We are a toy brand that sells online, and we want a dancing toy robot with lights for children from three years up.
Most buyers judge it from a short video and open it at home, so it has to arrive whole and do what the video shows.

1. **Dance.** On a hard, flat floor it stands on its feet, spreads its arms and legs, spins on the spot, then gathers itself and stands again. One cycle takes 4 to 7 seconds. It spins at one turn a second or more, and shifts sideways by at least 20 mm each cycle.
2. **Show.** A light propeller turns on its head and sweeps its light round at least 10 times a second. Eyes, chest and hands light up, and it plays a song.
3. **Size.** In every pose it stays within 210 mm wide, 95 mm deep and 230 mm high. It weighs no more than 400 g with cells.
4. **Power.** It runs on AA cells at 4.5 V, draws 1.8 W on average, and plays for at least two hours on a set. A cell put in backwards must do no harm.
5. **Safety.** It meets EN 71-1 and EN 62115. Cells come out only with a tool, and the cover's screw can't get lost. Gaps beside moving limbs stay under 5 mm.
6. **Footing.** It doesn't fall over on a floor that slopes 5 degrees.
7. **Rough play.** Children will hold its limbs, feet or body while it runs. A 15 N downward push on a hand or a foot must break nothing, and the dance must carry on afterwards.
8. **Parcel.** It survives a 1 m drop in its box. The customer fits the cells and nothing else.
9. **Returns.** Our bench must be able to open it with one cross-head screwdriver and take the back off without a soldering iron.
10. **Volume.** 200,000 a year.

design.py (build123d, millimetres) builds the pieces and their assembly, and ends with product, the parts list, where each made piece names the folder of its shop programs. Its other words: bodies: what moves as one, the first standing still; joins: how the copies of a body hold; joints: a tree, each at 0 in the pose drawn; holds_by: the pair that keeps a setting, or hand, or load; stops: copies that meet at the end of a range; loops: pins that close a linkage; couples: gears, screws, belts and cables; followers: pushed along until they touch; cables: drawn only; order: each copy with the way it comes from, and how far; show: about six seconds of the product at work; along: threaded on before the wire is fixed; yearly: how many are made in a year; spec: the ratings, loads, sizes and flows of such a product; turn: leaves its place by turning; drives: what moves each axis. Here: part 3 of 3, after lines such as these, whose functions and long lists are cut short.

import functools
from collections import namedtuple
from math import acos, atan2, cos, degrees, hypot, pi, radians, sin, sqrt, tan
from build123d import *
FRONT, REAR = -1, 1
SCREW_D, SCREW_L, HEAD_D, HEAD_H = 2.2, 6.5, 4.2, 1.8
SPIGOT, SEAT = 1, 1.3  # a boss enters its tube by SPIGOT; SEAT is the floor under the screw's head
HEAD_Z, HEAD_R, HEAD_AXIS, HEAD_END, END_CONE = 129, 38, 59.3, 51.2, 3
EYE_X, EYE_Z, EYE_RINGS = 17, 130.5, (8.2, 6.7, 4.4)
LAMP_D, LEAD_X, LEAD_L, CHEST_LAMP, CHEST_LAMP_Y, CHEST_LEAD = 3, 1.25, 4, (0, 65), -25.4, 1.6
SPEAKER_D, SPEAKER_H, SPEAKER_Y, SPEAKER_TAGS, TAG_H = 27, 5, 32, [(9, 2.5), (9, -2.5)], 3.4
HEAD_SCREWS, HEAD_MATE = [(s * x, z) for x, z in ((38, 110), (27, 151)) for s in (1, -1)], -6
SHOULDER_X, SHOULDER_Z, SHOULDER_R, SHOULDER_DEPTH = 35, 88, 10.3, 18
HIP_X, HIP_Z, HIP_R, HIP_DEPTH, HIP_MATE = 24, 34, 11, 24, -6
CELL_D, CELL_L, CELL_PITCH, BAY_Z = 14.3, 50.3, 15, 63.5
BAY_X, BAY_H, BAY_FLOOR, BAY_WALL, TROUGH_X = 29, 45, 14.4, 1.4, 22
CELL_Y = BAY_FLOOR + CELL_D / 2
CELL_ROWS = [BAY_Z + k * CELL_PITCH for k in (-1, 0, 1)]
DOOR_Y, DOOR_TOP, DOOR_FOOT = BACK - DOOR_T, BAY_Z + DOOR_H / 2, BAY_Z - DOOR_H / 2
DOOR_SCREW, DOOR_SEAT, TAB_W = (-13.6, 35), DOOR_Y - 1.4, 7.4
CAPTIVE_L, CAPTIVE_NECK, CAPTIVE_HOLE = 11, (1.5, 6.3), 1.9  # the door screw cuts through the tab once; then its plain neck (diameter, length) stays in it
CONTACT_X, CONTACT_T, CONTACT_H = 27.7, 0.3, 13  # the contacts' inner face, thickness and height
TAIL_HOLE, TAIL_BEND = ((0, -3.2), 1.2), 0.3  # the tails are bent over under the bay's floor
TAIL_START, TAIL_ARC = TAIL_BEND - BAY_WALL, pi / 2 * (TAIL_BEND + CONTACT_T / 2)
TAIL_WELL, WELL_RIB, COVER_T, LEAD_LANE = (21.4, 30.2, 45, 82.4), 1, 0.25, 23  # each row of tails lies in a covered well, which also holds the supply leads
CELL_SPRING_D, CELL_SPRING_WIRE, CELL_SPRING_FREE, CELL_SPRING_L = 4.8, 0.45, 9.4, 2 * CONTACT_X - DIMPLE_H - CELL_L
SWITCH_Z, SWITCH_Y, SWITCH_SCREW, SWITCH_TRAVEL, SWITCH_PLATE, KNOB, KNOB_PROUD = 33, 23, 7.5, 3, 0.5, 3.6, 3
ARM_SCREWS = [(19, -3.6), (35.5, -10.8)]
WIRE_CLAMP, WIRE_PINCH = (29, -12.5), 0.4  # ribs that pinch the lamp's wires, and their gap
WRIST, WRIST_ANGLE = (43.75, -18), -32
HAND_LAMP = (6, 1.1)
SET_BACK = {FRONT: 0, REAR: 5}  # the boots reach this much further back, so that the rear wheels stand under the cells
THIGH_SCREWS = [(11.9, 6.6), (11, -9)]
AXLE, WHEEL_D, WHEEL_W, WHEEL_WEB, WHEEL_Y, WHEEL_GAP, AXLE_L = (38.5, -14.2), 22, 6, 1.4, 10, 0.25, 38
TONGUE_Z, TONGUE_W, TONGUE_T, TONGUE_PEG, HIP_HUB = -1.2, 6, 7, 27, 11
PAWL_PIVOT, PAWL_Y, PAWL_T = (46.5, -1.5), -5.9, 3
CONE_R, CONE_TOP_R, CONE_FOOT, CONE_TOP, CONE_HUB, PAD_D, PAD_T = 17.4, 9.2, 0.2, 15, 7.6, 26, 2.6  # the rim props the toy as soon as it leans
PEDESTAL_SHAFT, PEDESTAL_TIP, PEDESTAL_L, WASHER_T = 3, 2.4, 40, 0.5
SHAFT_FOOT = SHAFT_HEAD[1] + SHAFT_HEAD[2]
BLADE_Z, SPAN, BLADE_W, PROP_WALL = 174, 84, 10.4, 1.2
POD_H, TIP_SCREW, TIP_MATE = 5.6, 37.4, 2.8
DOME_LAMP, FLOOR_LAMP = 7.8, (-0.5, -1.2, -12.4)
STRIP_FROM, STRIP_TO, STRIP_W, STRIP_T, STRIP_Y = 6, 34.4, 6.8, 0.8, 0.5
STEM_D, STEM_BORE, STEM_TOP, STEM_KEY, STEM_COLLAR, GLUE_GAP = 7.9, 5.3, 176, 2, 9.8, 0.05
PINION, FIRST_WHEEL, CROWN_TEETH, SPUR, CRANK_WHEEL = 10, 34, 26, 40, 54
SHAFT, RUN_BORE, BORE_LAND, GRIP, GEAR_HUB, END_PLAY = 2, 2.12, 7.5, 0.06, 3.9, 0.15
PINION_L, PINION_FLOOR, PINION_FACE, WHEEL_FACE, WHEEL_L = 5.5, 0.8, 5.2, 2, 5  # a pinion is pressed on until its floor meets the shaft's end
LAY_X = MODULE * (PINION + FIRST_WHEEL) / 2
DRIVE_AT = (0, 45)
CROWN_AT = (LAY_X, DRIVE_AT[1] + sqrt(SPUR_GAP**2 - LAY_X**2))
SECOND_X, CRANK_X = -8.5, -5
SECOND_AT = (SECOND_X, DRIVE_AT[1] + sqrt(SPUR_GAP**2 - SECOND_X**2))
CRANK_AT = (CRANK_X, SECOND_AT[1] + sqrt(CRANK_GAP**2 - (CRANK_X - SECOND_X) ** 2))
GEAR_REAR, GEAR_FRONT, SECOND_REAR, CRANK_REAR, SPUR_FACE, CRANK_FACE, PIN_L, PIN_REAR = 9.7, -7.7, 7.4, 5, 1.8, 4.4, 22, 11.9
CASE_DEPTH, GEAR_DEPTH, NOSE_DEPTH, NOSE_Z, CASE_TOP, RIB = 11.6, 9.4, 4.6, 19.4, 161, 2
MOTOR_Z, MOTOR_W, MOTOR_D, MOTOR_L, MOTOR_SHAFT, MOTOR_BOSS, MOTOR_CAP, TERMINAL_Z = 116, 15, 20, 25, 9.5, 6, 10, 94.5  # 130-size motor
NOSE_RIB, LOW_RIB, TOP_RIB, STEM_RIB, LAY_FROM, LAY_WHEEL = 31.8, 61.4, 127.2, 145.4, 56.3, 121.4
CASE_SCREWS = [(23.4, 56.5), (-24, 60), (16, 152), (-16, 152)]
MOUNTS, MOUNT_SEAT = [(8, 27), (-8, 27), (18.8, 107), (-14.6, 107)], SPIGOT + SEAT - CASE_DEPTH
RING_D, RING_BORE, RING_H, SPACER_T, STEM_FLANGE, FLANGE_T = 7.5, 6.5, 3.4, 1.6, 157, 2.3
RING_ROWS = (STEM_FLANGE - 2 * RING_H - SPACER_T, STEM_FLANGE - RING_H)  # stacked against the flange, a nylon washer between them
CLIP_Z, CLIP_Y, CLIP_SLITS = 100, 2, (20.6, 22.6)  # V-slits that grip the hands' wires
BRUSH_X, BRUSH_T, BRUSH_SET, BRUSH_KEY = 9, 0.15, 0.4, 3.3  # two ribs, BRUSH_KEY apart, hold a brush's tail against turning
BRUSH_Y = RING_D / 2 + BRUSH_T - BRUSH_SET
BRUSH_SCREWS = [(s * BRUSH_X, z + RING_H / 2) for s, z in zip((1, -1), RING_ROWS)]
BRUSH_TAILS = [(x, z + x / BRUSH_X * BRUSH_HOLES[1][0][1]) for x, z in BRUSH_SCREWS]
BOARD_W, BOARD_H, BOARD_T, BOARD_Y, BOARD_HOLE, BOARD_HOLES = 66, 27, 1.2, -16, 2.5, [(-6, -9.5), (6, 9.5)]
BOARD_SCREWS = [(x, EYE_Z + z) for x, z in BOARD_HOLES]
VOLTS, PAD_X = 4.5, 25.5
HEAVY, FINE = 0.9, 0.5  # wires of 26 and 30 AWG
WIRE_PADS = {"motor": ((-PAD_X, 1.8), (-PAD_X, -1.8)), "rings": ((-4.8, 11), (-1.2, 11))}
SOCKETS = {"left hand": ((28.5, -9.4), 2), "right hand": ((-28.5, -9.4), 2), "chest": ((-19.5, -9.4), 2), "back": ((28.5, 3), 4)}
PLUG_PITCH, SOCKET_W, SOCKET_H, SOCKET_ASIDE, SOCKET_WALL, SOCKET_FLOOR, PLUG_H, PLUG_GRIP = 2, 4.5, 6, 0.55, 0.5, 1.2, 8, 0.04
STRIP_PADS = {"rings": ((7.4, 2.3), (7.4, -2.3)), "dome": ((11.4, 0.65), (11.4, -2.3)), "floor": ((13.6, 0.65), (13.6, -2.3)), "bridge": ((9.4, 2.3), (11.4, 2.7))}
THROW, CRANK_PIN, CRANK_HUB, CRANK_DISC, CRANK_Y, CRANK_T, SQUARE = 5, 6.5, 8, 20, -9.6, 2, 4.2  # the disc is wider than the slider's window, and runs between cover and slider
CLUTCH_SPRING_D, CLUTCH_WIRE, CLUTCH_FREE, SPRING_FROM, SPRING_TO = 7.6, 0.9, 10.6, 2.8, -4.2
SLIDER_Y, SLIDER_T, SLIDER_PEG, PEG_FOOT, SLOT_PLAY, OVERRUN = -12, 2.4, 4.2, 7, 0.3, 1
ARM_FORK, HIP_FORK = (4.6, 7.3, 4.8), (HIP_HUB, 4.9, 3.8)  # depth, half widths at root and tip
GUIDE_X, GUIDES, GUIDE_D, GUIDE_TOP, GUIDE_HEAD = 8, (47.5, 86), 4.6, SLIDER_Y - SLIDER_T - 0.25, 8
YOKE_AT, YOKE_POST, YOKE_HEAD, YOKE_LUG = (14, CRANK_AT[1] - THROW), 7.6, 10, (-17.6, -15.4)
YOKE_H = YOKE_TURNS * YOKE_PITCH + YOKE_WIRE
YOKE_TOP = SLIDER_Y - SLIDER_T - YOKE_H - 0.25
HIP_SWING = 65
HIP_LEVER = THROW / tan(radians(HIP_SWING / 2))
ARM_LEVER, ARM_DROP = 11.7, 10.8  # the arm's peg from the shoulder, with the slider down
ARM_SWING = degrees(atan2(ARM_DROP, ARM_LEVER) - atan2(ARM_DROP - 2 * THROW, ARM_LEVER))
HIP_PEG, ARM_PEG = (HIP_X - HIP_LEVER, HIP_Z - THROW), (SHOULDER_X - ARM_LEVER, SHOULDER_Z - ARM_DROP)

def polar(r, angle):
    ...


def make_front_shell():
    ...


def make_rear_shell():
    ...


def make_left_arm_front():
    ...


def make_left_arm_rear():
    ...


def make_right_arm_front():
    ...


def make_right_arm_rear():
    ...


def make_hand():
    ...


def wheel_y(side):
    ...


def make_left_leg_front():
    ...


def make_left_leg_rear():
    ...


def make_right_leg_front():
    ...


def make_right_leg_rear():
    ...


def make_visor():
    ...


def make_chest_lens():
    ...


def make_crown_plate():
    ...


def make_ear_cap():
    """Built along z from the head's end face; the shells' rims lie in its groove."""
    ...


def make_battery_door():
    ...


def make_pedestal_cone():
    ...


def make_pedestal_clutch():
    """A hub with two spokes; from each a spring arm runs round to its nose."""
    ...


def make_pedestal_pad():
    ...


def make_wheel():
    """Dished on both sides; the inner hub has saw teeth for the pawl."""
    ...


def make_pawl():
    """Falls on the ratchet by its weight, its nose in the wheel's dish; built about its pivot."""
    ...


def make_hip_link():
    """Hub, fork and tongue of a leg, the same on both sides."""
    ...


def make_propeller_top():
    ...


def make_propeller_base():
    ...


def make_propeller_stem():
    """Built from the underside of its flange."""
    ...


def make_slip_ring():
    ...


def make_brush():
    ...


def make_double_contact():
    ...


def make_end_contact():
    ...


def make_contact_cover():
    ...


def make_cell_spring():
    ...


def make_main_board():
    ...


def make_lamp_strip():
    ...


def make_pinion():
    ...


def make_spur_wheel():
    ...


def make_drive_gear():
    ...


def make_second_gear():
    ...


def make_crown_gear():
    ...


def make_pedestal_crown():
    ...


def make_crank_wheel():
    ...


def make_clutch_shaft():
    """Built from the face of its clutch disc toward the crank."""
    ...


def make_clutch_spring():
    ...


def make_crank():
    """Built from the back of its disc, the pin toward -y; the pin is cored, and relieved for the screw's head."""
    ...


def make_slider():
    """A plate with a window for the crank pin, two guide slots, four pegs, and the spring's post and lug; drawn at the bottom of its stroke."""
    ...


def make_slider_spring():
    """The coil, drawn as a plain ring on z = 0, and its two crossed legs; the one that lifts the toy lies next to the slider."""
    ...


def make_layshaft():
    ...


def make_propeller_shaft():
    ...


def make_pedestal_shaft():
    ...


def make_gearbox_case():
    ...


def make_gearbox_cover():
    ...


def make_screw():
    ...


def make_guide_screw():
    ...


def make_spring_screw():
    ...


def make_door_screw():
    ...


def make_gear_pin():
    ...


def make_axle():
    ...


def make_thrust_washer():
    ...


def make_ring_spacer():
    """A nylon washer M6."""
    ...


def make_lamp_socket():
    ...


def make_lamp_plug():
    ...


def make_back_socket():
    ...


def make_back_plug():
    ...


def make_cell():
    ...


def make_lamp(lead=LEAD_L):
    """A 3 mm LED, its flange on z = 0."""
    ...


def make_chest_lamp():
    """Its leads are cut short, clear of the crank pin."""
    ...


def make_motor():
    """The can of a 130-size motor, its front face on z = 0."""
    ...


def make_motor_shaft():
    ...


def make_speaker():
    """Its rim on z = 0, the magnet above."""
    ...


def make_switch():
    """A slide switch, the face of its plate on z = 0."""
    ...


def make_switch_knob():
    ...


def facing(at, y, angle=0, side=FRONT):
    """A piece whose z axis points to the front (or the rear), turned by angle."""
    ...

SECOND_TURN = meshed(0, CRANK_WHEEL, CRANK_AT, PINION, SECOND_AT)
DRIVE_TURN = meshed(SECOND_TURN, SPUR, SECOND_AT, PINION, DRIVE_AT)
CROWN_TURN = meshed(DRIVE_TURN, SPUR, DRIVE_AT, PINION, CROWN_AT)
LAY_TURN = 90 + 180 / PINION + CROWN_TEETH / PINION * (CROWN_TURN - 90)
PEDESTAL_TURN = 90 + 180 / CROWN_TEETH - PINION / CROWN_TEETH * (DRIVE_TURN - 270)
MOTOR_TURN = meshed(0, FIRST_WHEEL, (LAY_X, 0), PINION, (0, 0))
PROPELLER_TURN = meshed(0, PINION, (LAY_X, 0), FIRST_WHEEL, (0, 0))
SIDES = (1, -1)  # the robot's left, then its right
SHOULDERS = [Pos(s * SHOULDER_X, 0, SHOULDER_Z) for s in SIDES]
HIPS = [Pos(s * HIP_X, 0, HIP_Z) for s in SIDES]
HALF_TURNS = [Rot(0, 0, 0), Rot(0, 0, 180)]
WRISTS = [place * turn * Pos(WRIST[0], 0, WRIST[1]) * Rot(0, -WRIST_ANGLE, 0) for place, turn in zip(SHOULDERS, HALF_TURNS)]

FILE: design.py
HAND_LAMPS = [wrist * Pos(HAND_LAMP[0] - 1, 0, HAND_LAMP[1]) * Rot(0, 90, 0) * Rot(0, 0, 90) for wrist in WRISTS]
AXLES = [(s * (HIP_X + AXLE[0]), HIP_Z + AXLE[1]) for s in SIDES]
PAWL_AT = (HIP_X + PAWL_PIVOT[0], HIP_Z + PAWL_PIVOT[1])
LYING = Pos(0, 0, BLADE_Z) * Rot(-90, 0, 0)
CELL_WAYS = (-1, 1, -1)  # where each cell's plus pole points, from the bottom up


def contact_at(s, z):
    return Plane((s * CONTACT_X, BAY_FLOOR, z), x_dir=(0, 0, -s), z_dir=(s, 0, 0)).location


def in_bay(row, way, gap=0):
    return Plane((way * (gap - CONTACT_X), CELL_Y, row), z_dir=(way, 0, 0)).location


def limb_screws(pivot, places):
    return [facing((s * (pivot[0] + x), pivot[1] + z), SPIGOT + SEAT, 0, REAR) for s in SIDES for x, z in places]


ON_BOARD = [facing((x, EYE_Z + z), BOARD_Y, -90, REAR) for (x, z), _ in SOCKETS.values()]
SHELL_SCREWS = [(at, HEAD_MATE) for at in HEAD_SCREWS] + [((s * SHOULDER_X, SHOULDER_Z), 0) for s in SIDES] + [((s * HIP_X, HIP_Z), HIP_MATE) for s in SIDES]

if __name__ == "__main__":
    tapping, lamp, pinion, spur_wheel, wheel, cell, hand, ear = make_screw(), make_lamp(), make_pinion(), make_spur_wheel(), make_wheel(), make_cell(), make_hand(), make_ear_cap()
    link, axle, pin, ring, brush, guide_screw = make_hip_link(), make_axle(), make_gear_pin(), make_slip_ring(), make_brush(), make_guide_screw()
    double_contact, end_contact, cell_spring = make_double_contact(), make_end_contact(), make_cell_spring()
    contact_film, lamp_socket, lamp_plug, lamp_strip = make_contact_cover(), make_lamp_socket(), make_lamp_plug(), make_lamp_strip()
    assembly = Compound(children=[
        Pos() * make_front_shell(),  # Front shell-1
        Pos() * make_rear_shell(),  # Rear shell-1
        Pos() * make_visor(),  # Visor-1
        Pos() * make_chest_lens(),  # Chest lens-1
        Pos(0, 0, HEAD_Z) * Rot(-90, 0, 0) * Pos(0, 0, -HEAD_Z) * make_crown_plate(),  # Crown plate-1
        *[Pos(s * HEAD_END, 0, HEAD_Z) * Rot(0, s * 90, 0) * ear for s in SIDES],  # Ear cap
        *[facing(at, mate + SPIGOT + SEAT, 0, REAR) * tapping for at, mate in SHELL_SCREWS],  # Shell screw
        Pos() * make_battery_door(),  # Battery door-1
        facing(DOOR_SCREW, DOOR_Y, 0, REAR) * make_door_screw(),  # Door screw-1
        *[in_bay(row, way, CELL_SPRING_L) * cell for row, way in zip(CELL_ROWS, CELL_WAYS)],  # Cell
        *[in_bay(row, way) * cell_spring for row, way in zip(CELL_ROWS, CELL_WAYS)],  # Cell spring
        *[contact_at(s, BAY_Z - s * CELL_PITCH / 2) * double_contact for s in SIDES],  # Double contact
        *[contact_at(s, BAY_Z + s * CELL_PITCH) * end_contact for s in SIDES],  # End contact
        *[facing((s * sum(TAIL_WELL[:2]) / 2, sum(TAIL_WELL[2:]) / 2), BAY_FLOOR - BAY_WALL - WELL_RIB) * contact_film for s in SIDES],  # Contact cover
        facing((0, SWITCH_Z), SWITCH_Y, 0, REAR) * make_switch(),  # Switch-1
        facing((SWITCH_TRAVEL / 2, SWITCH_Z), SWITCH_Y, 0, REAR) * make_switch_knob(),  # Switch knob-1
        *[facing((s * SWITCH_SCREW, SWITCH_Z), SWITCH_Y - SWITCH_PLATE) * tapping for s in SIDES],  # Switch screw
        facing((0, HEAD_Z), SPEAKER_Y) * make_speaker(),  # Speaker-1
        facing(CHEST_LAMP, CHEST_LAMP_Y) * make_chest_lamp(),  # Chest lamp-1
        Pos() * make_gearbox_case(),  # Gearbox case-1
        Pos() * make_gearbox_cover(),  # Gearbox cover-1
        *[facing(at, -SPIGOT - SEAT) * tapping for at in CASE_SCREWS],  # Gearbox screw
        *[facing(at, MOUNT_SEAT, 0, REAR) * tapping for at in MOUNTS],  # Mounting screw
        Pos(0, 0, MOTOR_Z) * make_motor(),  # Motor-1
        Pos(0, 0, MOTOR_Z) * make_motor_shaft(),  # Motor shaft-1
        Pos(0, 0, MOTOR_Z + MOTOR_SHAFT + PINION_FLOOR) * Rot(0, 0, MOTOR_TURN) * Pos(0, 0, -PINION_L) * pinion,  # Pinion-1
        Pos(LAY_X, 0, LAY_FROM) * make_layshaft(),  # Layshaft-1
        Pos(LAY_X, 0, LAY_FROM + PINION_L - PINION_FLOOR) * Rot(0, 0, LAY_TURN) * Rot(180, 0, 0) * pinion,  # Pinion-2
        Pos(LAY_X, 0, TOP_RIB + RIB + END_PLAY) * pinion,  # Pinion-3
        Pos(LAY_X, 0, LAY_WHEEL) * spur_wheel,  # Spur wheel-1
        Pos(0, 0, TOP_RIB + RIB + END_PLAY + WHEEL_L) * Rot(0, 0, PROPELLER_TURN) * Rot(180, 0, 0) * spur_wheel,  # Spur wheel-2
        *[facing(at, PIN_REAR) * pin for at in (CROWN_AT, DRIVE_AT, SECOND_AT)],  # Gear pin
        facing(CROWN_AT, 0, CROWN_TURN) * make_crown_gear(),  # Crown gear-1
        facing(DRIVE_AT, GEAR_REAR, DRIVE_TURN) * make_drive_gear(),  # Drive gear-1
        facing(SECOND_AT, SECOND_REAR, SECOND_TURN) * make_second_gear(),  # Second gear-1
        facing(CRANK_AT, CRANK_REAR) * make_crank_wheel(),  # Crank wheel-1
        facing(CRANK_AT, CRANK_REAR) * make_clutch_shaft(),  # Clutch shaft-1
        facing(CRANK_AT, SPRING_FROM) * make_clutch_spring(),  # Clutch spring-1
        facing(CRANK_AT, CRANK_Y) * make_crank(),  # Crank-1
        facing(CRANK_AT, CRANK_Y) * tapping,  # Crank screw-1
        Pos() * make_slider(),  # Slider-1
        facing(YOKE_AT, SLIDER_Y - SLIDER_T) * make_slider_spring(),  # Slider spring-1
        facing(YOKE_AT, YOKE_TOP) * make_spring_screw(),  # Spring screw-1
        *[facing((GUIDE_X, z), GUIDE_TOP) * guide_screw for z in GUIDES],  # Guide screw
        *[facing(at, BRUSH_Y, 90 - s * 90) * brush for s, at in zip(SIDES, BRUSH_SCREWS)],  # Brush
        *[facing(at, BRUSH_Y - BRUSH_T) * tapping for at in BRUSH_SCREWS],  # Brush screw
        facing((0, EYE_Z), BOARD_Y) * make_main_board(),  # Main board-1
        *[facing(at, BOARD_Y - BOARD_T) * tapping for at in BOARD_SCREWS],  # Board screw
        *[place * lamp_socket for place in ON_BOARD[:3]],  # Lamp socket
        *[place * lamp_plug for place in ON_BOARD[:3]],  # Lamp plug
        ON_BOARD[3] * make_back_socket(),  # Back socket-1
        ON_BOARD[3] * make_back_plug(),  # Back plug-1
        Pos(0, 0, SHAFT_FOOT) * make_pedestal_shaft(),  # Pedestal shaft-1
        Pos() * make_pedestal_cone(),  # Pedestal cone-1
        Pos(0, 0, PAD_T) * make_pedestal_clutch(),  # Pedestal clutch-1
        Pos() * make_pedestal_pad(),  # Pedestal pad-1
        Pos(0, 0, NOSE_Z - WASHER_T) * make_thrust_washer(),  # Thrust washer-1
        Pos(0, 0, DRIVE_AT[1]) * Rot(0, 0, PEDESTAL_TURN) * make_pedestal_crown(),  # Pedestal crown-1
        Pos(0, 0, TOP_RIB) * make_propeller_shaft(),  # Propeller shaft-1
        Pos(0, 0, STEM_FLANGE) * make_propeller_stem(),  # Propeller stem-1
        *[Pos(0, 0, z) * ring for z in RING_ROWS],  # Slip ring
        Pos(0, 0, RING_ROWS[0] + RING_H) * make_ring_spacer(),  # Ring spacer-1
        LYING * make_propeller_top(),  # Propeller top-1
        LYING * make_propeller_base(),  # Propeller base-1
        *[LYING * facing((s * TIP_SCREW, 0), TIP_MATE + SPIGOT + SEAT, 0, REAR) * tapping for s in SIDES],  # Propeller screw
        *[Pos(0, 0, BLADE_Z - STRIP_Y) * turn * lamp_strip for turn in HALF_TURNS],  # Lamp strip
        Pos(0, 0, BLADE_Z + DOME_LAMP) * lamp,  # Dome lamp-1
        LYING * Pos(FLOOR_LAMP) * Rot(0, -90, 0) * lamp,  # Floor lamp-1
        SHOULDERS[0] * make_left_arm_front(),  # Left arm front-1
        SHOULDERS[0] * make_left_arm_rear(),  # Left arm rear-1
        SHOULDERS[1] * make_right_arm_front(),  # Right arm front-1
        SHOULDERS[1] * make_right_arm_rear(),  # Right arm rear-1
        *[place * tapping for place in limb_screws((SHOULDER_X, SHOULDER_Z), ARM_SCREWS)],  # Arm screw
        *[place * hand for place in WRISTS],  # Hand
        *[place * lamp for place in HAND_LAMPS],  # Hand lamp
        HIPS[0] * make_left_leg_front(),  # Left leg front-1
        HIPS[0] * make_left_leg_rear(),  # Left leg rear-1
        HIPS[1] * make_right_leg_front(),  # Right leg front-1
        HIPS[1] * make_right_leg_rear(),  # Right leg rear-1
        *[place * tapping for place in limb_screws((HIP_X, HIP_Z), THIGH_SCREWS)],  # Leg screw
        *[place * turn * link for place, turn in zip(HIPS, HALF_TURNS)],  # Hip link
        *[facing(at, (AXLE_L + SET_BACK[REAR]) / 2) * axle for at in AXLES],  # Axle
        *[facing(at, wheel_y(side), 0, side) * wheel for at in AXLES for side in (FRONT, REAR)],  # Wheel
        facing(PAWL_AT, PAWL_Y + PAWL_T) * make_pawl(),  # Pawl-1
    ])


# ---------------------------------------------------------------- product

def made(material, finish, *names, **more):
    return {name: {"folder": name.lower().replace(" ", "_"), "material": material, "finish": finish, **more} for name in names}


def copies(name, *numbers):
    return [f"{name}-{n}" for n in numbers]


def spot(at, y=0):
    return [at[0], y, at[1]]


def hinge(name, on, moves, at, axis, **more):
    return {"name": name, "type": "hinge", "on": on, "moves": moves, "at": at, "axis": axis, **more}


def put(way, travel, *names):
    return {"put": list(names), "from": way, "travel": travel}


def group(name, first, *steps):
    return {"group": name, "steps": [{"put": first if isinstance(first, list) else [first]}, *steps]}


AHEAD, BEHIND, ABOVE, BELOW, LEFT, RIGHT = [0, -1, 0], [0, 1, 0], [0, 0, 1], [0, 0, -1], [1, 0, 0], [-1, 0, 0]
HANDED = list(zip((1, 2), SIDES, ("left", "right")))
CRANK_RATIO = FIRST_WHEEL * CROWN_TEETH * SPUR * SPUR * CRANK_WHEEL / PINION**5
MOTOR_RPM = 8500
MOTOR_NAME = f"130 brushed DC motor {VOLTS} V 0.9 W {MOTOR_RPM} rpm with knurled shaft"
SPRUNG_CONTACTS = ((1, "Double contact-1"), (2, "Double contact-2"), (3, "End contact-1"))
TORSO_PIECES = {  # by the number of copies
    1: ("Front shell", "Rear shell", "Visor", "Chest lens", "Crown plate", "Battery door", "Door screw", "Switch", "Speaker", "Chest lamp", "Gearbox case", "Gearbox cover", "Motor", "Main board", "Back socket", "Back plug"),
    2: ("Ear cap", "Double contact", "End contact", "Contact cover", "Switch screw", "Guide screw", "Brush", "Brush screw", "Board screw"),
    3: ("Cell", "Cell spring", "Gear pin", "Lamp socket", "Lamp plug"),
    4: ("Gearbox screw", "Mounting screw"),
    8: ("Shell screw",),
}
CONNECTED = [("Lamp", n) for n in (1, 2, 3)] + [("Back", 1)]
LAMP_TINTS = {"blue": "#3d8bff clear plastic", "red": "#ff2a1a clear plastic"}


def arm_steps(n, s, side):
    x, z = polar(1, WRIST_ANGLE)
    return [group(f"{side} hand", f"Hand-{n}", put([-s * x, 0, -z], 16, f"Hand lamp-{n}")),
            group(f"{side} arm", f"{side.title()} arm front-1", put(BEHIND, 12, f"@{side} hand"), put(BEHIND, 12, f"{side.title()} arm rear-1"), put(BEHIND, 16, *copies("Arm screw", 2 * n - 1, 2 * n)))]

def leg_steps(n, s, side):
    pawl = [put(BEHIND, 14, "Pawl-1")] if s > 0 else []
    return [group(f"{side} leg rear", f"{side.title()} leg rear-1", put(BELOW, 25, f"Wheel-{2 * n}")),
            group(f"{side} leg", f"{side.title()} leg front-1", put(BELOW, 25, f"Wheel-{2 * n - 1}"), put(BEHIND, 28, f"Axle-{n}"), *pawl, put(BEHIND, 24, f"Hip link-{n}"), put(BEHIND, 26, f"@{side} leg rear"), put(BEHIND, 24, *copies("Leg screw", 2 * n - 1, 2 * n)))]


def wire(colour, d, first, last, *runs):
    """A wire through runs of (body, points); first and last are its directions at the two ends."""
    stops = [(body, Vector(p)) for body, *points in runs for p in points]
    ways = [Vector(first), *((c - b).normalized() + (b - a).normalized() for (_, a), (_, b), (_, c) in zip(stops, stops[1:], stops[2:])), Vector(last)]
    return {"d": d, "finish": f"{colour} plastic", "through": [[body, [round(v, 2) for v in p], [round(v, 2) for v in way.normalized()]] for (body, p), way in zip(stops, ways)]}


def to_pad(name, pole):
    """Where a wire is soldered into the main board."""
    x, z = WIRE_PADS[name][pole]
    return x, BOARD_Y - BOARD_T / 2, EYE_Z + z


def socket_pin(name, way):
    """The place on the main board of a socket's pin, counted from 0 upward."""
    (x, z), ways = SOCKETS[name]
    return x, z + (way - (ways - 1) / 2) * PLUG_PITCH


def to_plug(name, way):
    """The last points of a wire, straight into its plug."""
    x, z = socket_pin(name, way)
    return [(x, BOARD_Y + PLUG_H + off, EYE_Z + z) for off in (4, -0.5)]


def service_loop(way):
    """Slack in the back of the head, enough to lay the rear shell open beside the toy with its plug in."""
    return [(x, y + 1.1 * way, z) for x, y, z in ((23, 20, 136), (32, 16, 142), (40, 11, 135), (41, 8, 124), (34, 5, 120), (29, 3, 124 + 1.5 * way))] + to_plug("back", way)


def hand_wire(n, s, side, pole):
    y, lead = 2 - pole, (HAND_LAMPS[n - 1] * Pos(s * (1 - 2 * pole) * LEAD_X, 0, 0.5 - LEAD_L)).position
    hub = [(*polar(r, a), y) for r, a in ((6.6, 335), (6.4, 295), (6.5, 255), (7.7, 228), (10, 219))]
    arm = [(s * (SHOULDER_X + x), v, SHOULDER_Z + z) for x, z, v in [(40.5, -15.5, lead.Y), (35, -15.3, 0), (WIRE_CLAMP[0], WIRE_CLAMP[1] + 0.7 * (pole - 0.5), 0), (24, -10.4, 0.3 * y), (19, -8.6, y), (14, -6.2, y), (10.5, -3, y), (8.2, -2, y), *hub]]
    clip = [(s * CLIP_SLITS[pole], CLIP_Y + 0.2, CLIP_Z + k) for k in (-3.5, -1, 1, 3.5)]
    x, z = polar(1, WRIST_ANGLE)
    return wire(POLES[pole], FINE, (-s * x, 0, -z), AHEAD, (f"{side} arm", lead, *arm), ("torso", (s * 21.5, y + 3, 81), (s * 19, y + 2, 87), *clip, (s * (25 + pole), 3, 112), *to_plug(f"{side} hand", 1 - pole)))


def propeller_wires(pole):
    s, top = 1 - 2 * pole, BLADE_Z - STRIP_Y + STRIP_T
    land = lambda name: (*STRIP_PADS[name][pole], top + FINE / 2)
    run = lambda first, last, *points: wire(POLES[pole], FINE, first, last, ("propeller", *points))
    x, y, z = FLOOR_LAMP[0], FLOOR_LAMP[2] + s * LEAD_X, BLADE_Z - FLOOR_LAMP[1]
    # The second strip is fed from the first, by wires that pass the stem's socket (x, y, height over the strips)
    bridge = [(9.2, 3.25, 0.5), (6.8, 4.9, 1.1), (0, 6.4, 2.1), (-5, 5, 1.9)] if pole else [(7.6, 3.2, 1.9), (5, 4.2, 3.5), (0, 4.4, 4.1), (-4, 2.6, 4.3), (-5.8, -0.6, 3.1)]
    far = [-v for v in STRIP_PADS["rings"][pole]]
    return [run(ABOVE, (1, 0, -1), (0, s * 2.95, RING_ROWS[1 - pole] + 0.5), (0, s * 2.4, STEM_FLANGE), (0, s * 2.32, STEM_FLANGE + 3), (0, s * 2.2, STEM_TOP + 0.8), (2.2, s * 2.6, STEM_TOP + 2.6), (5.2, s * 2.6, STEM_TOP + 1.2), land("rings")),
            run((0.6, s, 0), LEFT, (s * LEAD_X, 0, BLADE_Z + DOME_LAMP - 2.2 - pole), (3.4, s * 1.5, STEM_TOP + 3.4), (7, s * 1.2, STEM_TOP + 0.6), (9, s * 1, top + 0.9), land("dome")),
            run(BEHIND, LEFT, (x + 3.3 - pole, y, z + 0.5), (x + 3.4 - pole, -9, z + 0.7), (5.4, -5.6, z + 0.7), (8, -2.4 + s * 0.6, z + 0.3), (10.8, -1 + s * 0.6, top + 0.8), land("floor")),
            run((-1, 0.3, 0.4), (-1, -1, -1), land("bridge"), *[(u, v, top + h) for u, v, h in bridge], (*far, top + FINE / 2))]


POLES = ("red", "black")
TAIL_X, PIN_Y = CONTACT_X - TAIL_BEND + TAIL_HOLE[0][1] - TAIL_START + TAIL_ARC, SWITCH_Y - 7.7
LANE_Y = BAY_FLOOR - BAY_WALL - WELL_RIB / 2  # under the contact covers, clear of the hips

product = {
    "name": "Dancing toy robot with lights",
    "yearly": 200000,
    "pieces": {
        **made("ABS", "white plastic", "Front shell", "Rear shell", "Battery door", "Pedestal cone", *[f"{side} {limb} {half}" for side in ("Left", "Right") for limb in ("arm", "leg") for half in ("front", "rear")]),
        **made("ABS", "black plastic", "Ear cap", "Crown plate", "Propeller stem", "Gearbox case", "Gearbox cover"),
        **made("PC", "#1f5fd0 translucent plastic", "Visor", "Chest lens", "Hand", "Propeller top", "Propeller base"),
        **made("acetal (POM)", "white plastic", "Pinion", "Spur wheel", "Crown gear", "Drive gear", "Second gear", "Crank wheel", "Pedestal crown", "Clutch shaft", "Pedestal clutch", "Pawl"),
        **made("acetal (POM)", "black plastic", "Crank", "Slider", "Hip link", "Wheel"),
        **made("TPE", "black rubber", "Pedestal pad"),
        **made("cold-heading steel C10C", "nickel", "Layshaft", "Propeller shaft", "Pedestal shaft"),
        **made("steel DC01", "nickel", "Double contact", "End contact", set=True),
        **made("spring steel", "nickel", "Cell spring"),
        **made("spring steel", "steel", "Clutch spring", "Slider spring"),
        **made("PET", "white plastic", "Contact cover"),
        **made("brass C260", "brass", "Slip ring"),
        **made("phosphor bronze", "bronze", "Brush", flexible=True),
        **made("FR4", "green", "Main board", "Lamp strip"),
        **{f"{use} screw": {"bought": "TAPPING 2.2x6.5"} for use in ("Shell", "Switch", "Gearbox", "Mounting", "Crank", "Brush", "Board", "Propeller", "Arm", "Leg")},
        **{f"{use} screw": {"bought": f"washer-head tapping screw 2.2 x 6.5, head {head}", "material": "steel", "finish": "zinc steel", "grams": 0.4,
                            "threads": [{"male": True, "d": SCREW_D, "pitch": -0.99, "from": [0, 0, 0], "to": [0, 0, -SCREW_L]}]} for use, head in (("Guide", GUIDE_HEAD), ("Spring", YOKE_HEAD))},
        "Door screw": {"bought": "captive tapping screw 2.2 x 11 with relieved shank", "material": "steel", "finish": "zinc steel", "grams": 0.4, "threads": [{"male": True, "d": SCREW_D, "pitch": -0.99, "from": [0, 0, -CAPTIVE_NECK[1]], "to": [0, 0, -CAPTIVE_L]}]},
        "Gear pin": {"bought": f"ISO2338 {SHAFT}x{PIN_L}"},
        "Axle": {"bought": f"ISO2338 {SHAFT}x{AXLE_L}"},
        "Thrust washer": {"bought": "ISO7089 M3"},
        "Ring spacer": {"bought": "NYLON M6"},
        **{f"{use} socket": {"bought": f"JST PH header B{ways}B-PH-K, 2 A", "material": "PA6", "finish": "white plastic", "grams": 0.1 * ways} for use, ways in (("Lamp", 2), ("Back", 4))},
        **{f"{use} plug": {"bought": f"JST PH plug PHR-{ways} with crimp contacts, 2 A", "material": "PA6", "finish": "white plastic", "grams": 0.1 * ways} for use, ways in (("Lamp", 2), ("Back", 4))},
        "Cell": {"bought": "CELL AA"},
        "Motor": {"bought": MOTOR_NAME, "material": "steel", "finish": "zinc steel", "grams": 16},
        "Motor shaft": {"bought": MOTOR_NAME, "material": "steel", "finish": "steel", "grams": 0.8},
        "Speaker": {"bought": "film speaker 27 mm 8 ohm 0.5 W", "material": "steel", "finish": "zinc steel", "grams": 5},
        "Switch": {"bought": "slide switch SPDT 50 V 1 A", "material": "steel", "finish": "zinc steel", "grams": 0.9},
        "Switch knob": {"bought": "slide switch SPDT 50 V 1 A", "material": "acetal (POM)", "finish": "red plastic", "grams": 0.2},
        **{name: {"bought": f"LED 3 mm {colour} 20 mA", "material": "epoxy", "finish": LAMP_TINTS[colour], "grams": 0.1} for name, colour in (("Chest lamp", "blue"), ("Hand lamp", "blue"), ("Dome lamp", "red"), ("Floor lamp", "red"))},
    },
    "bodies": {
        # From 58 to 302 degrees of the crank the legs jack the toy up, by 18 at most; it stands on its four wheels, 7.5 degrees from tipping, and the pedestal idles.
        "pedestal": ["Pedestal pad-1", "Pedestal shaft-1", "Pedestal cone-1", "Pedestal clutch-1", "Thrust washer-1", "Pedestal crown-1"],
        "torso": [f"{name}-{n}" for count, names in TORSO_PIECES.items() for name in names for n in range(1, count + 1)],
        "motor": ["Motor shaft-1", "Pinion-1"],
        "layshaft": ["Layshaft-1", "Pinion-2", "Pinion-3", "Spur wheel-1"],
        "propeller": ["Propeller shaft-1", "Spur wheel-2", "Propeller stem-1", *copies("Slip ring", 1, 2), "Ring spacer-1", "Propeller top-1", "Propeller base-1", *copies("Propeller screw", 1, 2), *copies("Lamp strip", 1, 2), "Dome lamp-1", "Floor lamp-1"],
        "crown gear": ["Crown gear-1"],
        "drive gear": ["Drive gear-1"],
        "second gear": ["Second gear-1"],
        "crank": ["Clutch shaft-1", "Crank wheel-1", "Clutch spring-1", "Crank-1", "Crank screw-1"],
        "slider": ["Slider-1", "Slider spring-1", "Spring screw-1"],
        **{f"{side} arm": [f"{side.title()} arm front-1", f"{side.title()} arm rear-1", f"Hand-{n}", f"Hand lamp-{n}", *copies("Arm screw", 2 * n - 1, 2 * n)] for n, s, side in HANDED},
        **{f"{side} leg": [f"{side.title()} leg front-1", f"{side.title()} leg rear-1", f"Hip link-{n}", f"Axle-{n}", *copies("Leg screw", 2 * n - 1, 2 * n)] for n, s, side in HANDED},
        **{f"{side} {end} wheel": [f"Wheel-{2 * n - k}"] for n, s, side in HANDED for k, end in ((1, "front"), (0, "rear"))},
        "pawl": ["Pawl-1"],
        "switch knob": ["Switch knob-1"],
    },
    "joins": [
        *[[hub, shaft, "press"] for hub, shaft in (
            ("Pinion-1", "Motor shaft-1"), ("Pinion-2", "Layshaft-1"), ("Pinion-3", "Layshaft-1"), ("Spur wheel-1", "Layshaft-1"), ("Spur wheel-2", "Propeller shaft-1"), ("Propeller stem-1", "Propeller shaft-1"),
            ("Pedestal clutch-1", "Pedestal shaft-1"), ("Pedestal crown-1", "Pedestal shaft-1"))],
        *[[pin, "Gearbox case-1", "press"] for pin in copies("Gear pin", 1, 2, 3)],
        *[[f"{use} socket-{n}", "Main board-1", "solder"] for use, n in CONNECTED],
        *[[f"{use} plug-{n}", f"{use} socket-{n}", "press"] for use, n in CONNECTED],
        *[[name, "Rear shell-1", "stake"] for name in copies("Double contact", 1, 2) + copies("End contact", 1, 2)],
        *[[f"Cell spring-{n}", name, "solder"] for n, name in SPRUNG_CONTACTS],
        *[[a, b, "glue"] for a, b in (
            ("Visor-1", "Front shell-1"), ("Chest lens-1", "Front shell-1"), ("Speaker-1", "Rear shell-1"), ("Chest lamp-1", "Chest lens-1"), ("Hand lamp-1", "Hand-1"), ("Hand lamp-2", "Hand-2"),
            ("Dome lamp-1", "Propeller top-1"), ("Floor lamp-1", "Propeller base-1"), ("Lamp strip-1", "Propeller base-1"), ("Lamp strip-2", "Propeller base-1"),
            ("Slip ring-1", "Propeller stem-1"), ("Slip ring-2", "Propeller stem-1"), ("Propeller base-1", "Propeller stem-1"), ("Propeller top-1", "Propeller base-1"),
            ("Left leg rear-1", "Left leg front-1"), ("Right leg rear-1", "Right leg front-1"), ("Contact cover-1", "Rear shell-1"), ("Contact cover-2", "Rear shell-1"))],
        ["Battery door-1", "Rear shell-1", "snap"],
    ],
    # The bearings are plain bores in the mouldings, greased at assembly.
    "joints": [
        hinge("spin", "pedestal", "torso", [0, 0, NOSE_Z], BELOW),
        hinge("crank", "torso", "crank", spot(CRANK_AT), AHEAD),
        hinge("second gear", "torso", "second gear", spot(SECOND_AT), AHEAD),
        hinge("drive gear", "torso", "drive gear", spot(DRIVE_AT), AHEAD),
        hinge("crown gear", "torso", "crown gear", spot(CROWN_AT), AHEAD),
        hinge("layshaft", "torso", "layshaft", [LAY_X, 0, TOP_RIB], ABOVE),
        hinge("motor", "torso", "motor", [0, 0, MOTOR_Z], ABOVE),
        hinge("propeller", "torso", "propeller", [0, 0, STEM_RIB], ABOVE),
        {"name": "slider", "type": "slide", "on": "torso", "moves": "slider", "at": [GUIDE_X, SLIDER_Y, GUIDES[0]], "axis": ABOVE, "range": [0, 2 * THROW]},
        *[hinge(f"{side} shoulder", "torso", f"{side} arm", [s * SHOULDER_X, 0, SHOULDER_Z], [0, -s, 0], range=[-ARM_SWING, 0]) for n, s, side in HANDED],
        *[hinge(f"{side} hip", "torso", f"{side} leg", [s * HIP_X, 0, HIP_Z], [0, -s, 0], range=[-HIP_SWING, 0]) for n, s, side in HANDED],
        *[hinge(f"{side} {end} wheel", f"{side} leg", f"{side} {end} wheel", spot(AXLES[n - 1], wheel_y(half)), AHEAD) for n, s, side in HANDED for end, half in (("front", FRONT), ("rear", REAR))],
        hinge("pawl", "left leg", "pawl", spot(PAWL_AT, PAWL_Y), AHEAD, range=[-12, 1]),
        {"name": "switch", "type": "slide", "on": "torso", "moves": "switch knob", "at": [0, SWITCH_Y, SWITCH_Z], "axis": RIGHT, "range": [0, SWITCH_TRAVEL], "holds_by": ["Switch knob-1", "Switch-1"]},
    ],
    "stops": [{"joint": "switch", "at": end, "between": ["Switch knob-1", "Switch-1"]} for end in (0, SWITCH_TRAVEL)],
    "loops": [
        {"type": "slot", "between": ["slider", "crank"], "at": [CRANK_X, SLIDER_Y - SLIDER_T - YOKE_H / 2, YOKE_AT[1]], "axis": AHEAD, "along": LEFT},
        *[{"type": "slot", "between": [f"{side} leg", "slider"], "at": [s * HIP_PEG[0], 2 - HIP_HUB, HIP_PEG[1]], "axis": AHEAD, "along": [s * HIP_LEVER, 0, THROW]} for n, s, side in HANDED],
        *[{"type": "slot", "between": [f"{side} arm", "slider"], "at": [s * ARM_PEG[0], -ARM_FORK[0] / 2, ARM_PEG[1]], "axis": AHEAD, "along": [s * ARM_LEVER, 0, ARM_DROP]} for n, s, side in HANDED],
    ],
    "couples": [
        {"follows": "second gear", "drive": "crank", "ratio": -CRANK_WHEEL / PINION, "between": ["Second gear-1", "Crank wheel-1"]},
        {"follows": "drive gear", "drive": "second gear", "ratio": -SPUR / PINION, "between": ["Drive gear-1", "Second gear-1"]},
        {"follows": "spin", "drive": "drive gear", "ratio": -PINION / CROWN_TEETH, "between": ["Pedestal crown-1", "Drive gear-1"]},
        {"follows": "crown gear", "drive": "drive gear", "ratio": -SPUR / PINION, "between": ["Crown gear-1", "Drive gear-1"]},
        {"follows": "layshaft", "drive": "crown gear", "ratio": CROWN_TEETH / PINION, "between": ["Pinion-2", "Crown gear-1"]},
        {"follows": "propeller", "drive": "layshaft", "ratio": -PINION / FIRST_WHEEL, "between": ["Spur wheel-2", "Pinion-3"]},
        {"follows": "motor", "drive": "layshaft", "ratio": -FIRST_WHEEL / PINION, "between": ["Pinion-1", "Spur wheel-1"]},
    ],
    "followers": [{"joint": "pawl", "between": ["Pawl-1", "Wheel-1"], "toward": 1}],
    "drives": [{"joint": "crank", "by": ["Motor-1", "Motor shaft-1"], "rated": 0.12, "peak": 0.29, "speed": round(6 * MOTOR_RPM / CRANK_RATIO), "brake": False}],
    # One rail: 4.5 V from three AA cells, 0.3 to 0.6 A, through the slide switch in the plus lead and the main board's diode and 0.75 A PTC fuse.
    # Motor (0.2 A, behind its own 0.25 A PTC fuse) and slip rings (0.04 A) hang on that rail; the board's chip drives the eye, chest and hand lamps, and through a transistor the speaker.
    # The slip rings feed the first lamp strip, which feeds the second and the dome and floor lamps. There is no brake, encoder or sensor; the switch is the stop.
    # Leads within the gearbox are soldered on the bench. Those of the hands, the chest and the rear shell (supply and speaker) are plugged into the main board from the open back.
    "cables": [
        wire("red", HEAVY, (1, 0, -0.4), (0.6, 0.6, 0), ("torso", (-TAIL_X, LANE_Y, CELL_ROWS[0]), (-LEAD_LANE - 0.3, LANE_Y, 46.8), (-LEAD_LANE, LANE_Y, 45), (-20.5, LANE_Y, 41.5), (-14, LANE_Y, 38), (-6, 13, 34.5), (0, PIN_Y, SWITCH_Z))),
        wire("red", HEAVY, (0.6, -0.6, 0.2), AHEAD, ("torso", (3, PIN_Y, SWITCH_Z), (8, 13, 35), (14, LANE_Y, 38), (20.5, LANE_Y, 41.5), *[(LEAD_LANE, LANE_Y, z) for z in (45, 48, 80, 84)], (21, 12, 97), (19, 17, 110), (19, 21, 124), *service_loop(1))),
        wire("black", HEAVY, (-0.7, 0, 0.7), AHEAD, ("torso", (TAIL_X, LANE_Y, CELL_ROWS[2]), *[(LEAD_LANE + 1, LANE_Y, z) for z in (81, 84)], (22, 11.5, 97), (20, 16, 110), (20, 20, 124), *service_loop(0))),
        *[wire(POLES[pole], HEAVY, RIGHT, AHEAD, ("torso", (-MOTOR_W / 2 - 1.3, y, TERMINAL_Z), (-13, y, TERMINAL_Z + 0.2), (-16.2, y * 0.7 + 3, 95.6), (-18.6, y / 2 + 6.4, 99.5), (-22, y / 2 + 7, 108),
                                                  (-PAD_X + 1, y / 2 + 5, EYE_Z + y - 4.5), (-PAD_X, -9, to_pad("motor", pole)[2]), to_pad("motor", pole))) for pole, y in enumerate((2, -2))],
        *[wire(POLES[pole], FINE, (0.6, -1, 0), AHEAD, ("torso", (x, SPEAKER_Y - TAG_H, HEAD_Z + z), (x + 6, 25 - pole, HEAD_Z + z + 1), *service_loop(3 - pole))) for pole, (x, z) in enumerate(SPEAKER_TAGS)],
        *[wire(POLES[pole], FINE, ABOVE, AHEAD, ("torso", (s * LEAD_X, CHEST_LAMP_Y + CHEST_LEAD - 0.5, CHEST_LAMP[1]), *[(x + s * 0.5, y, z) for x, y, z in ((-2, -25, 70), (-5, -24.6, 79), (-6, -18.5, 90), (-7, -15.3, 94.5), (-10, -14.8, 98), (-15, -13.4, 101), (-21, -10, 104), (-21.5, -1, 110), (-20, 1, 117))],
                                                 *to_plug("chest", 1 - pole))) for pole, s in enumerate((1, -1))],
        *[hand_wire(*limb, pole) for limb in HANDED for pole in (0, 1)],
        *[wire(POLES[pole], FINE, AHEAD, AHEAD, ("torso", (x, BRUSH_Y, z), (x, -11, z), (x * 0.7 - 1, -14, z - 2.5), (WIRE_PADS["rings"][pole][0], -12.8, 144.5), to_pad("rings", pole))) for pole, (x, z) in enumerate(BRUSH_TAILS[::-1])],
        *propeller_wires(0), *propeller_wires(1),
    ],
    "order": [
        group("motor", ["Motor-1", "Motor shaft-1"], put(ABOVE, 10, "Pinion-1")),
        group("propeller shaft", "Propeller stem-1", put(BELOW, 10, "Slip ring-2"), put(BELOW, 8, "Ring spacer-1"), put(BELOW, 6, "Slip ring-1"), put(BELOW, 12, "Propeller shaft-1"), put(BELOW, 10, "Spur wheel-2")),
        group("layshaft", "Layshaft-1", put(ABOVE, 15, "Spur wheel-1"), put(ABOVE, 8, "Pinion-3"), put(BELOW, 8, "Pinion-2")),
        group("main board", "Main board-1", put(BEHIND, 8, *[f"{use} socket-{n}" for use, n in CONNECTED])),
        group("pedestal", "Pedestal shaft-1", put(ABOVE, 44, "Pedestal pad-1"), put(ABOVE, 44, "Pedestal clutch-1"), put(ABOVE, 44, "Pedestal cone-1"), put(ABOVE, 25, "Thrust washer-1"), put(ABOVE, 10, "Pedestal crown-1")),
        group("propeller base", "Propeller base-1", put(ABOVE, 8, *copies("Lamp strip", 1, 2), "Floor lamp-1")),
        group("propeller top", "Propeller top-1", put(BELOW, 16, "Dome lamp-1")),
        group("gearbox", "Gearbox case-1", put(AHEAD, 16, *copies("Gear pin", 1, 2, 3)), put(AHEAD, 22, "Drive gear-1"), put(AHEAD, 22, "Crown gear-1"), put(AHEAD, 22, "Second gear-1"),
              put(AHEAD, 22, "Clutch shaft-1"), put(AHEAD, 18, "Crank wheel-1"), put(AHEAD, 14, "Clutch spring-1"), put(AHEAD, 8, *copies("Brush", 1, 2)), put(AHEAD, 14, *copies("Brush screw", 1, 2)),
              put(AHEAD, 30, "@pedestal"), put(AHEAD, 24, "@layshaft"), put(AHEAD, 24, "@motor"), put(AHEAD, 24, "@propeller shaft"), put(AHEAD, 20, "Gearbox cover-1"), put(AHEAD, 18, *copies("Gearbox screw", 1, 2, 3, 4)),
              put(AHEAD, 12, "Crank-1"), put(AHEAD, 22, "Crank screw-1"), put(AHEAD, 26, "Slider-1"), put(AHEAD, 18, *copies("Guide screw", 1, 2)), put(AHEAD, 12, "Slider spring-1"), put(AHEAD, 10, "Spring screw-1"),
              put(AHEAD, 18, "@main board"), put(AHEAD, 10, *copies("Board screw", 1, 2)), put(ABOVE, 25, "Crown plate-1"),
              # The rings' wires are soldered to the first strip while the propeller is open.
              put(ABOVE, 10, "@propeller base"), put(ABOVE, 12, "@propeller top"), put(BELOW, 10, *copies("Propeller screw", 1, 2))),
        *[step for limb in HANDED for step in arm_steps(*limb) + leg_steps(*limb)],
        group("chest lens", "Chest lens-1", put(BEHIND, 8, "Chest lamp-1")),
        *[group(f"sprung contact {n}", name, put([CELL_WAYS[n - 1], 0, 0], 8, f"Cell spring-{n}")) for n, name in SPRUNG_CONTACTS],
        group("back", "Rear shell-1", *[put(BEHIND, 24, f"@sprung contact {n}") for n, _ in SPRUNG_CONTACTS], put(BEHIND, 24, "End contact-2"),
              put(AHEAD, 35, "Switch-1", "Switch knob-1"), put(AHEAD, 35, *copies("Switch screw", 1, 2)), put(AHEAD, 36, "Speaker-1"), put(AHEAD, 22, *copies("Contact cover", 1, 2))),
        {"put": ["Front shell-1"]},
        put(BEHIND, 42, "Visor-1"), put(BEHIND, 36, "@chest lens"), put(BEHIND, 36, "@gearbox"), put(BEHIND, 32, *copies("Mounting screw", 1, 2, 3, 4)),
        *[put(BEHIND, 36, f"@{side} {limb}") for n, s, side in HANDED for limb in ("arm", "leg")],
        put(BEHIND, 30, *[f"{use} plug-{n}" for use, n in CONNECTED]), put(BEHIND, 22, *copies("Ear cap", 1, 2)), put(BEHIND, 30, "@back"), put(BEHIND, 42, *copies("Shell screw", *range(1, 9))),
        put(BEHIND, 20, *copies("Cell", 1, 2, 3)),
        {"put": ["Battery door-1"], "turn": {"at": [0, DOOR_Y, DOOR_TOP], "axis": LEFT, "angle": 16}, "path": [[0, 0.8, -2.8], [0, 20, 0]]},
        put(BEHIND, 14, "Door screw-1"),
    ],
    "show": [{"light": True, "seconds": 0.3}, {"move": {"crank": 360}, "seconds": 5.4, "steady": True}],
    "spec": {"grams": 310, "volts": VOLTS, "watts": 1.8, "use": "toy",
             "loads": [{"on": name, "newtons": 15, "way": BELOW} for name in ("Hand-1", "Left leg front-1")]},
}
